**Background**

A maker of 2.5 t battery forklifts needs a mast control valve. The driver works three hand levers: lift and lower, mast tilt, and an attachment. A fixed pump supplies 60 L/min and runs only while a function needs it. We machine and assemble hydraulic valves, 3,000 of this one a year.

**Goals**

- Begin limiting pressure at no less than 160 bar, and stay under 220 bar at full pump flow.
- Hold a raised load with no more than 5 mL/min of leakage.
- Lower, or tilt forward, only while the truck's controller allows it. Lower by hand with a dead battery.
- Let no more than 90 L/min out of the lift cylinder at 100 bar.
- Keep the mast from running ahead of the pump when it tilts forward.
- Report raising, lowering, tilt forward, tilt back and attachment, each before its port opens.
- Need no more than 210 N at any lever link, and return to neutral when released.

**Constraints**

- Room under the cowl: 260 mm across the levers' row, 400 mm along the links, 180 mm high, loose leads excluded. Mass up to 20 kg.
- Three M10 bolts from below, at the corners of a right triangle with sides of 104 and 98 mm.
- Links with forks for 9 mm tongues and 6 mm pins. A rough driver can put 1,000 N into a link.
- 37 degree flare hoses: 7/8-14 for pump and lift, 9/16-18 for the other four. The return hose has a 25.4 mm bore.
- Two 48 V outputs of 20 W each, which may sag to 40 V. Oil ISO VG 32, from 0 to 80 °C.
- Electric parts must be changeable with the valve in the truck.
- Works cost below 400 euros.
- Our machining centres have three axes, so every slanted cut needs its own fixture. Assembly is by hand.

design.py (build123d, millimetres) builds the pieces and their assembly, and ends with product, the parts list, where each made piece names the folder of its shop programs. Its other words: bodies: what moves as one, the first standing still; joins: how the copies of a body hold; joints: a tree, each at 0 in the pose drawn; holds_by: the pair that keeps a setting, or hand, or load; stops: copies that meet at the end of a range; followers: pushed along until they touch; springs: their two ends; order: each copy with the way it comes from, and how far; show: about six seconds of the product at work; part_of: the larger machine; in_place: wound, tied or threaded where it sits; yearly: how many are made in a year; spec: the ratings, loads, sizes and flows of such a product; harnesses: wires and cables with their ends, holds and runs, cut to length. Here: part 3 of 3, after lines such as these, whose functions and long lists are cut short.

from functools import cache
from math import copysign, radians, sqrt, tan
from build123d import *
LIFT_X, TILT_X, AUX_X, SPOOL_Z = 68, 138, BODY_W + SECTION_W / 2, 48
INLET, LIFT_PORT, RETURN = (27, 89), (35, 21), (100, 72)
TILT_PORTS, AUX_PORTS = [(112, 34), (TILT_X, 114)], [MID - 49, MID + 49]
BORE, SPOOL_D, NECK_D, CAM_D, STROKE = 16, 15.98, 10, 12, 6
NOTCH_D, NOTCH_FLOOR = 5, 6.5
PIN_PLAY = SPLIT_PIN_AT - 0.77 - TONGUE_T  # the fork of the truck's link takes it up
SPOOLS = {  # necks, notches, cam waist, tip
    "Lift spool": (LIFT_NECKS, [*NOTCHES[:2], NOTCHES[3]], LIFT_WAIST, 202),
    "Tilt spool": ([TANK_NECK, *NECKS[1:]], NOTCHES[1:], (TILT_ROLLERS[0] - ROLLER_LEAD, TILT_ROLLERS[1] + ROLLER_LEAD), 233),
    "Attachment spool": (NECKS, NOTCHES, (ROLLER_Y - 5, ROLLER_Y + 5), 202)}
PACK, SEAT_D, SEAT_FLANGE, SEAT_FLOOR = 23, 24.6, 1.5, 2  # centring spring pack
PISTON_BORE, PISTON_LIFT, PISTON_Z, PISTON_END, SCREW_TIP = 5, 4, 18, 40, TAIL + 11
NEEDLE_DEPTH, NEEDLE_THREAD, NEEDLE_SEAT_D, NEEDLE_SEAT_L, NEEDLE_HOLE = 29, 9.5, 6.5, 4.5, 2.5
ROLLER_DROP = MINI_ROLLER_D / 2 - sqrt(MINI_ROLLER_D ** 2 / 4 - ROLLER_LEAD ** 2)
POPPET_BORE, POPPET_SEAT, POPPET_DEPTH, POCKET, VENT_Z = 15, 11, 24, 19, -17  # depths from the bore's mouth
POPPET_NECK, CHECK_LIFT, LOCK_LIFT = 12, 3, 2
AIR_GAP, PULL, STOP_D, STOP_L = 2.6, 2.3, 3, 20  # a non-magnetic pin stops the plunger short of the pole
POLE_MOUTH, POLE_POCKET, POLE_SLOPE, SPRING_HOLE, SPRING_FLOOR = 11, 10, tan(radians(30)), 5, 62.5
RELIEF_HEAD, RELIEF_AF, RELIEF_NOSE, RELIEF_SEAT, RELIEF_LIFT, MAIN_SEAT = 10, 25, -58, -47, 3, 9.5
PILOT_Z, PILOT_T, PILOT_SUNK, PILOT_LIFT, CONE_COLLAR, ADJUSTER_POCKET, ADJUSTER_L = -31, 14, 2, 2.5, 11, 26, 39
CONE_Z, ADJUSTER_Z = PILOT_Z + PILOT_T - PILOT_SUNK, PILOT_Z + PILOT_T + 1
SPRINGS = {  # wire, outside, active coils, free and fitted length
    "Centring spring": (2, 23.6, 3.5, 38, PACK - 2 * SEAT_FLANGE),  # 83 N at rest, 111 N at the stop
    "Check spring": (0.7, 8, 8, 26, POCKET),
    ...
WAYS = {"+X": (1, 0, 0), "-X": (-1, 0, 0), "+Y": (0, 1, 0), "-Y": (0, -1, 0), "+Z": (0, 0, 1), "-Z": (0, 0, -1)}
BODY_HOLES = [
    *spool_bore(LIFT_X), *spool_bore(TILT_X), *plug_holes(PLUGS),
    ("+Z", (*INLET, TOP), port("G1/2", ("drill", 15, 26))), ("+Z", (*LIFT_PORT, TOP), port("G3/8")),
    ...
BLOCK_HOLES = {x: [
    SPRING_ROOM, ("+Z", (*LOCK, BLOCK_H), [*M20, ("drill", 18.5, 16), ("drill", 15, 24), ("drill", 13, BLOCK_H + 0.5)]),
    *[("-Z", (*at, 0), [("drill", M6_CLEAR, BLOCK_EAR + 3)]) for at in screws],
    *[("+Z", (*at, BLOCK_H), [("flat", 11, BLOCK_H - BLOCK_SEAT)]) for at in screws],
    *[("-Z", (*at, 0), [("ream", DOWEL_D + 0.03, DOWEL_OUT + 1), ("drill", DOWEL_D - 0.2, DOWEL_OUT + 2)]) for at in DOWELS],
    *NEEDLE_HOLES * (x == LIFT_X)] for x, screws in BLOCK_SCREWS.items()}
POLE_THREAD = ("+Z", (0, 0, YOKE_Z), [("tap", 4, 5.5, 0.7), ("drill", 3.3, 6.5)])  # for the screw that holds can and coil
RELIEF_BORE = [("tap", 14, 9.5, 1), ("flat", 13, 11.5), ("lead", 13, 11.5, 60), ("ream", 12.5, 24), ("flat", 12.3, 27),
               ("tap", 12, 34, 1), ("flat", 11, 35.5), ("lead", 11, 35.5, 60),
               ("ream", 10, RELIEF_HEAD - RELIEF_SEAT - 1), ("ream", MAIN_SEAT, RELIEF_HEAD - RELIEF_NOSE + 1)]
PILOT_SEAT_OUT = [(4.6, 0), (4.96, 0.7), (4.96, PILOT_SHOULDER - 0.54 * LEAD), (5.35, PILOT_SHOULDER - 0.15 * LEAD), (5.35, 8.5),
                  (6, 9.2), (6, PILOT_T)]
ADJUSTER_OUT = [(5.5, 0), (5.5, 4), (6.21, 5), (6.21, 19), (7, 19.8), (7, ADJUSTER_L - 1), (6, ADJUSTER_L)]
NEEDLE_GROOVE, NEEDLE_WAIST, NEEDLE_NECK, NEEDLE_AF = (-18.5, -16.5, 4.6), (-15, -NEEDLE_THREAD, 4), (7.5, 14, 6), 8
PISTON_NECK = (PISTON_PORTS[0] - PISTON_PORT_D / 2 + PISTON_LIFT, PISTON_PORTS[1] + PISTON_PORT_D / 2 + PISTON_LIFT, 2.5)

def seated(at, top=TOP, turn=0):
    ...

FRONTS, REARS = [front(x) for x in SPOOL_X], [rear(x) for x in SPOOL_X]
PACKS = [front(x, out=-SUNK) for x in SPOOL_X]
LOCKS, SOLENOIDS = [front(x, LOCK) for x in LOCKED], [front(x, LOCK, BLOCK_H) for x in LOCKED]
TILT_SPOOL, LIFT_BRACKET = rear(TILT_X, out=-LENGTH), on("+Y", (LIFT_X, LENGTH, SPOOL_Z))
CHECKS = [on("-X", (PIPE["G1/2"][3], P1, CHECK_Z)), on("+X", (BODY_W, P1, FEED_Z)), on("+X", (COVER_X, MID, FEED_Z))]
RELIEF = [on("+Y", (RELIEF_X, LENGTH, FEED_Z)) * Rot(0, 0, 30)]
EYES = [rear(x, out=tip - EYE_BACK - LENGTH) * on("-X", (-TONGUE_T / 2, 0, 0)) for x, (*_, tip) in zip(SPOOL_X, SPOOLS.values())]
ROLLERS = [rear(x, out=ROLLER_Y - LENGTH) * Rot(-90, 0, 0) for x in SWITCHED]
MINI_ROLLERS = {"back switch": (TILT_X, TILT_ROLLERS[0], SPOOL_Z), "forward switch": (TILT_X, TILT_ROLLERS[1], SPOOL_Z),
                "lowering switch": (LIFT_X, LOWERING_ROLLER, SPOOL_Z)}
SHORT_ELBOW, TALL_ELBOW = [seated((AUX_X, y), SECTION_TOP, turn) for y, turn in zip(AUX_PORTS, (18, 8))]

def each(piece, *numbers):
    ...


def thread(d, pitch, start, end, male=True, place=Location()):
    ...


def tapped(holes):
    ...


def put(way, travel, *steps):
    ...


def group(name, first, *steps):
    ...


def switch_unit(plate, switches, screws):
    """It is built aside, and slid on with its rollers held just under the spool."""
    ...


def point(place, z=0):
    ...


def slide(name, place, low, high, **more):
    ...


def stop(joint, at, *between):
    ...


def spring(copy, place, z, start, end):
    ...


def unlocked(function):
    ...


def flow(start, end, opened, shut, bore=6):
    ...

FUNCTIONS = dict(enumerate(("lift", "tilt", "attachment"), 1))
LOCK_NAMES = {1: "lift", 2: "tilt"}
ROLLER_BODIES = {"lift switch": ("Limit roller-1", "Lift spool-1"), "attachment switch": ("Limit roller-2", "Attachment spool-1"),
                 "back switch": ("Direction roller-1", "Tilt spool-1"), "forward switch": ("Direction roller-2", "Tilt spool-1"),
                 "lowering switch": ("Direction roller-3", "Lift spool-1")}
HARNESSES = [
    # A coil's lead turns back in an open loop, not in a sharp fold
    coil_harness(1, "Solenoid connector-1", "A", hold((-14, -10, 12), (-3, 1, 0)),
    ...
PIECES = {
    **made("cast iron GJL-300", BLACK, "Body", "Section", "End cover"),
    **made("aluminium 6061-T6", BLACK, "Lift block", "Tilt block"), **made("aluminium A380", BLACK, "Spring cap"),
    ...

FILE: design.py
for name, threads in {"Body": tapped(BODY_HOLES), "Lift block": tapped(BLOCK_HOLES[LIFT_X]),
                      "Tilt block": tapped(BLOCK_HOLES[TILT_X]), "Solenoid nose": [thread(20, 1.5, -3, -11)],
                      "Pole": tapped([POLE_THREAD]),
                      "Relief sleeve": [thread(20, 1.5, -3, -11), thread(14, 1, RELIEF_HEAD, 0.5, False),
                                        thread(12, 1, PILOT_Z + PILOT_T, RELIEF_HEAD - RELIEF_BORE[5][2], False)],
                      "Pilot seat": [thread(12, 1, PILOT_SEAT_OUT[4][1], PILOT_T)],
                      "Adjuster": [thread(14, 1, ADJUSTER_OUT[3][1], ADJUSTER_L)],
                      "Lowering screw": [thread(10, 1, -NEEDLE_THREAD, NEEDLE_NECK[0])]}.items():
    PIECES[name]["threads"] = threads

product = {
    "name": "Three-spool forklift mast control valve", "yearly": 3000, "part_of": "forklift truck", "pieces": PIECES,
    "bodies": {
        "valve": ["Body-1"],
        **{f: [f"{f.title()} spool-1", f"Spool screw-{n}"] for n, f in FUNCTIONS.items()},
        **{f"{f} pin": [f"Link pin-{n}", f"Split pin-{n}"] for n, f in FUNCTIONS.items()},
        **{f"{f} inner seat": each("Spring seat", n) for n, f in FUNCTIONS.items()},
        **{f"{f} outer seat": each("Spring seat", n + 3) for n, f in FUNCTIONS.items()},
        **{f"{f} check": each("Check poppet", n) for n, f in FUNCTIONS.items()},
        **{f"{f} solenoid": each("Plunger", n) for n, f in LOCK_NAMES.items()},
        **{f"{f} lock": each("Lock poppet", n) for n, f in LOCK_NAMES.items()},
        "relief": ["Relief poppet-1"], "pilot": ["Pilot cone-1"], "counterbalance": ["Counterbalance piston-1"],
        **{name: pair[:1] for name, pair in ROLLER_BODIES.items()}},

    # Glue is varnish on the windings, resin that holds yoke, can and bobbin together, and sealing thread lock on the screws;
    # crimp is the split pins' bent legs
    "joins": [
        *[[f"{a}-{n}", f"{b}-{n}", how] for n in (1, 2) for a, b, how in (
            ("Solenoid tube", "Solenoid nose", "braze"), ("Pole", "Solenoid tube", "braze"), ("Winding", "Bobbin", "glue"),
            ("Stop pin", "Pole", "press"), ("Yoke", "Solenoid can", "glue"),
            ("Bobbin", "Yoke", "glue"), ("Coil screw", "Pole", "glue"), ("Grommet", "Yoke", "press"), ("Can tie", "Solenoid can", "tie"))],
        *[[f"{a}-{n}", f"{b}-{n}", how] for n in FUNCTIONS for a, b, how in (("Wiper", "Gland", "press"), ("Split pin", "Link pin", "crimp"))],
        *[[f"Spool screw-{n}", f"{f.title()} spool-1", "glue"] for n, f in FUNCTIONS.items()],
        *[[f"Bracket screw-{n}", "Body-1" if n < 3 else "Section-1", "glue"] for n in (1, 2, 3, 4)],
        ["Dust cup-1", "Gland-1", "press"], *[[nut, "Switch carrier-1", "press"] for nut in each("Clinch nut", 1, 2, 3, 4)],
        *[[nut, "Lift bracket-1", "press"] for nut in each("Clinch nut", 5, 6)],
        *[[pin, f"Bobbin-{n}", "press"] for n in (1, 2) for pin in each("Coil pin", 2 * n - 1, 2 * n)],
        ["Needle seat-1", "Lift block-1", "press"], ["Keeper pin-1", "Lift block-1", "press"],
        *[[pin, "Body-1", "press"] for pin in each("Drive rivet", 1, 2) + each("Dowel", 1, 2, 3, 4)]],
    # Spools, seats, poppets and plungers can also turn about their axes; the truck's links keep the spools from it
    "joints": [
        *[joint for f, eye, tail, check in zip(FUNCTIONS.values(), REARS, FRONTS, CHECKS) for joint in (
            slide(f, eye, -STROKE, STROKE), slide(f"{f} inner seat", tail, 0, STROKE), slide(f"{f} outer seat", tail, -STROKE, 0),
            slide(f"{f} check", check, 0, CHECK_LIFT))],
        *[joint for f, at in zip(LOCK_NAMES.values(), LOCKS) for joint in (
            slide(f"{f} solenoid", at, 0, PULL),
            slide(f"{f} lock", at, 0, LOCK_LIFT, after={f"{f} solenoid": PULL}, holds_by="load"))],
        *[slide(f"{f} pin", eye, 0, PIN_PLAY, on=f, **{"holds_by": "hand"} if f == "lift" else {}) for f, eye in zip(FUNCTIONS.values(), EYES)],
        slide("relief", RELIEF[0], 0, RELIEF_LIFT), slide("pilot", RELIEF[0], 0, PILOT_LIFT),
        slide("counterbalance", TILT_SPOOL, -PISTON_LIFT, 0, on="tilt"),
        slide("lift switch", ROLLERS[0], 0, 2), slide("attachment switch", ROLLERS[1], 0, 2),
        *[slide(name, Pos(*at), -ROLLER_DROP, 2 - ROLLER_DROP) for name, at in MINI_ROLLERS.items()]],
    # A spool stops on the spring seat that it carries along, when that seat lands on the other one
    "stops": [
        *[end for (n, f), iron, lid, cap in zip(FUNCTIONS.items(), ("Body-1", "Body-1", "Section-1"),
                                                ("Check plug-1", "Section-1", "End cover-1"),
                                                ("Lift block-1", "Tilt block-1", "Spring cap-1")) for end in (
            stop(f, -STROKE, f"{f.title()} spool-1", f"Spring seat-{n}"), stop(f, STROKE, f"Spool screw-{n}", f"Spring seat-{n + 3}"),
            stop(f"{f} inner seat", 0, f"Spring seat-{n}", f"Seal plate-{n}"), stop(f"{f} outer seat", 0, f"Spring seat-{n + 3}", cap),
            stop(f"{f} pin", 0, f"Link pin-{n}", f"{f.title()} spool-1"),
            stop(f"{f} pin", PIN_PLAY, f"Split pin-{n}", f"{f.title()} spool-1"),
            stop(f"{f} check", 0, f"Check poppet-{n}", iron), stop(f"{f} check", CHECK_LIFT, f"Check poppet-{n}", lid))],
        *[end for n, f in LOCK_NAMES.items() for end in (
            stop(f"{f} solenoid", 0, f"Plunger-{n}", f"Lock poppet-{n}"), stop(f"{f} solenoid", PULL, f"Plunger-{n}", f"Stop pin-{n}"),
            stop(f"{f} lock", 0, f"Lock poppet-{n}", "Body-1"), stop(f"{f} lock", LOCK_LIFT, f"Lock poppet-{n}", f"{f.title()} block-1"))],
        stop("relief", 0, "Relief poppet-1", "Relief sleeve-1"), stop("relief", RELIEF_LIFT, "Relief poppet-1", "Pilot seat-1"),
        stop("counterbalance", 0, "Counterbalance piston-1", "Tilt spool-1"),
        stop("counterbalance", -PISTON_LIFT, "Counterbalance piston-1", "Spool screw-2"),
        stop("pilot", 0, "Pilot cone-1", "Pilot seat-1"), stop("pilot", PILOT_LIFT, "Pilot cone-1", "Adjuster-1")],
    "followers": [
        *[{"joint": f"{f} inner seat", "between": [f"Spring seat-{n}", f"{f.title()} spool-1"], "toward": -1} for n, f in FUNCTIONS.items()],
        *[{"joint": f"{f} outer seat", "between": [f"Spring seat-{n + 3}", f"Spool screw-{n}"], "toward": 1} for n, f in FUNCTIONS.items()],
        *[{"joint": name, "between": pair, "toward": 1 if name in MINI_ROLLERS else -1} for name, pair in ROLLER_BODIES.items()]],
    "springs": [
        *[spring(f"Centring spring-{n}", PACKS[n - 1], SEAT_FLANGE, f"{f} inner seat", f"{f} outer seat") for n, f in FUNCTIONS.items()],
        *[spring(f"Check spring-{n}", CHECKS[n - 1], -POCKET, f"{f} check", "valve") for n, f in FUNCTIONS.items()],
        *[spring(f"Plunger spring-{n}", LOCKS[n - 1], SPRING_FLOOR, f"{f} solenoid", "valve") for n, f in LOCK_NAMES.items()],
        spring("Relief spring-1", RELIEF[0], PILOT_Z - SPRINGS["Relief spring"][4], "relief", "valve"),
        spring("Counterbalance spring-1", TILT_SPOOL, SCREW_TIP, "tilt", "counterbalance"),
        spring("Pilot spring-1", RELIEF[0], CONE_Z + CONE_COLLAR, "pilot", "valve")],
    "harnesses": HARNESSES,
    "order": [
        {"put": ["Body-1"]},
        *put("-X", 45, "Check poppet-1", "Check spring-1", "Check plug-1", "Gauge plug-1"),
        *put("-Y", 25, "Hex plug-1", "Socket plug-1", "Small plug-1"), *put("+Y", 45, "Small plug-2"),
        group("section", "Section-1", *put("-X", 5, "Poppet O-ring-1")), group("cover", "End cover-1", *put("-X", 5, "Poppet O-ring-2")),
        *put("+X", 70, "Check poppet-2", "Check spring-2", each("Face O-ring", 1, 2, 3, 4), each("Tie rod", 1, 2, 3, 4), "@section",
             "Check poppet-3", "Check spring-3", each("Face O-ring", 5, 6, 7), "@cover", each("Rod washer", 1, 2, 3, 4),
             each("Rod nut", 1, 2, 3, 4), "Small plug-3"),
        *put("-Y", 25, "Socket plug-2", each("Dowel", 1, 2, 3, 4)),
        group("adjuster", "Adjuster-1", *put("-Y", 30, "Adjuster O-ring-1", "Pilot spring-1", "Pilot cone-1")),
        group("pilot seat", "Pilot seat-1", *put("-Y", 10, "Seat O-ring-1")),
        group("relief", "Relief sleeve-1", *put("-Y", 65, "Cartridge O-ring-3", "Sleeve O-ring-1"),
              *put("+Y", 65, "Relief poppet-1", "Relief spring-1", "@pilot seat", "@adjuster", "Relief locknut-1", "Relief cap nut-1")),
        *put("+Y", 65, "@relief"), *put("+Y", 155, [f"{name}-1" for name in SPOOLS]),
        *put("+Y", 105, each("Spool O-ring", 4, 5, 6), each("Gland", 1, 2, 3), each("Wiper", 1, 2, 3)),
        *switch_unit("Lift bracket", [3], [5, 6]),
        *put("+Y", 105, "Switch bracket-1", each("Bracket screw", 1, 2, 3, 4), "Dust cup-1", each("Panel nut", 3, 4)),
        *[step for n, out, back in ((1, "-X", "+X"), (2, "+Z", "-Z")) for step in (
            {"group": f"switch {n}", "steps": [{"put": [f"Limit switch-{n}", f"Limit roller-{n}"]}, *put(back, 35, f"Panel nut-{n}")]},
            *put(out, 40, f"@switch {n}"))],
        *switch_unit("Switch carrier", [1, 2], [1, 2, 3, 4]),
        *put("+Y", 100, "Switch housing-1", each("Housing washer", 1, 3), each("Lock washer", 1, 3)),
        *put("+X", 15, "Housing washer-2", "Lock washer-2"), *put("+Y", 100, each("Housing screw", 1, 2, 3)),
        *put("-Y", 50, "Counterbalance piston-1", "Counterbalance spring-1"),
        group("needle", "Lowering screw-1", *put("-Z", 40, "Lowering locknut-1", "Needle O-ring-1")),
        group("lift block", "Lift block-1", *put("+Z", 40, "Needle seat-1", "@needle"), *put("+Y", 25, "Keeper pin-1", "Poppet O-ring-3")),
        group("tilt block", "Tilt block-1", *put("+Y", 5, "Poppet O-ring-4")),
        *put("-Y", 40, *[each(piece, 1, 2, 3) for piece in ("Spool O-ring", "Seal plate", "Spring seat", "Centring spring")],
             each("Spring seat", 4, 5, 6), each("Spool screw", 1, 2, 3), each("Lock poppet", 1, 2),
             "Drain O-ring-1", "@lift block", "@tilt block", "Spring cap-1", each("Block screw", 1, 2, 3, 4, 5, 6), each("Cap screw", 1, 2)),
        *[step for n in (1, 2) for step in (
            group(f"coil {n}", f"Bobbin-{n}", *put("-Y", 10, each("Coil pin", 2 * n - 1, 2 * n)), {"put": [f"Winding-{n}"], "in_place": "wound"}),
            group(f"solenoid {n}", f"Solenoid nose-{n}",
                  *put("-Y", 70, f"Solenoid tube-{n}", f"Pole-{n}", f"@coil {n}", f"Yoke-{n}", f"Grommet-{n}", f"Solenoid can-{n}",
                       f"Coil screw-{n}"),
                  *put("+Y", 70, f"Stop pin-{n}", f"Cartridge O-ring-{n}", f"Plunger spring-{n}", f"Plunger-{n}")),
            *put("-Y", 70, f"@solenoid {n}"), {"put": [f"Can tie-{n}"], "in_place": "tied"})],
        *put("+Z", 40, "Name plate-1", each("Drive rivet", 1, 2), "Lift elbow-1", "Inlet elbow-1", "Short elbow-1",
             "Tall elbow-1", each("Union", 1, 2), "Hose stub-1", "Link pin-1"),
        *put("+X", 25, each("Link pin", 2, 3)), *put("+Y", 12, each("Split pin", 1, 2, 3)),
        # The switches are wired last, when no spanner has to swing any more
        *put("-X", 30, "Solenoid connector-1", "Tilt solenoid connector-1", "Tilt connector-1", "White connector-1"),
        {"put": ["Lead tie-1"], "in_place": "tied"}, *put("-Y", 25, "Large shipping cap-1"),
        {"put": ["Small shipping cap-1"], "from": tuple(-SHORT_ELBOW.y_axis.direction), "travel": 20}],
    # Oil on its way to a cylinder pushes lock poppet and plunger open; for its way back the coil lifts the plunger
    "show": [
        {"move": {"lift": -STROKE, "lift check": CHECK_LIFT, **unlocked("lift")}, "seconds": 0.8},
        {"move": {"lift": STROKE, "lift check": 0}, "seconds": 1},
        {"move": {"lift": 0, "lift solenoid": 0, "lift lock": 0, "tilt": -STROKE, "tilt check": CHECK_LIFT, **unlocked("tilt")},
         "seconds": 0.8},
        {"move": {"tilt": STROKE, "counterbalance": -PISTON_LIFT}, "seconds": 1},
        {"move": {"tilt": 0, "counterbalance": 0, "tilt check": 0, "tilt solenoid": 0, "tilt lock": 0, "attachment": -STROKE,
                  "attachment check": CHECK_LIFT}, "seconds": 0.8},
        {"move": {"attachment": STROKE}, "seconds": 1}, {"move": {"attachment": 0, "attachment check": 0}, "seconds": 0.6}],
    "spec": {
        "volts": 48, "watts": 32, "grams": 18000,
        "mates": [*[["Body-1", f"{size} port", point(seated(at)), WAYS["+Z"]] for size, at in (
            ("G1/2", INLET), ("G3/8", LIFT_PORT), ("G3/4", RETURN), *(("G1/4", at) for at in TILT_PORTS))],
                  *[["Section-1", "G1/4 port", point(at), WAYS["+Z"]] for at in (SHORT_ELBOW, TALL_ELBOW)]],
        "loads": [*[{"in": copy, "bar": 200} for copy in ("Body-1", "Section-1", "Lift block-1", "Tilt block-1", "Solenoid tube-1")],
                  *[{"joint": f, "newtons": 1000} for f in FUNCTIONS.values()]],
        "flows": [
            flow("pump", "tank", {"lift": 0}, {"lift": -STROKE}),
            flow("pump", "lift", {"lift": -STROKE, "lift check": CHECK_LIFT, **unlocked("lift")}, {"lift": 0}),
            flow("lift", "tank", {"lift": STROKE, **unlocked("lift")}, {"lift": STROKE}, BORE / 2 - NOTCH_FLOOR),
            flow("pump", "tilt back", {"tilt": -STROKE, "tilt check": CHECK_LIFT, **unlocked("tilt")}, {"tilt": 0}),
            flow("pump", "tilt forward", {"tilt": STROKE, "tilt check": CHECK_LIFT}, {"tilt": 0}),
            flow("tilt back", "tank", {"tilt": STROKE, "counterbalance": -PISTON_LIFT, **unlocked("tilt")},
                 {"tilt": STROKE, **unlocked("tilt")}, (PISTON_BORE - PISTON_NECK[2]) / 2),
            flow("pump", "attachment A", {"attachment": -STROKE, "attachment check": CHECK_LIFT}, {"attachment": 0}),
            flow("attachment B", "tank", {"attachment": -STROKE}, {"attachment": 0})]}}
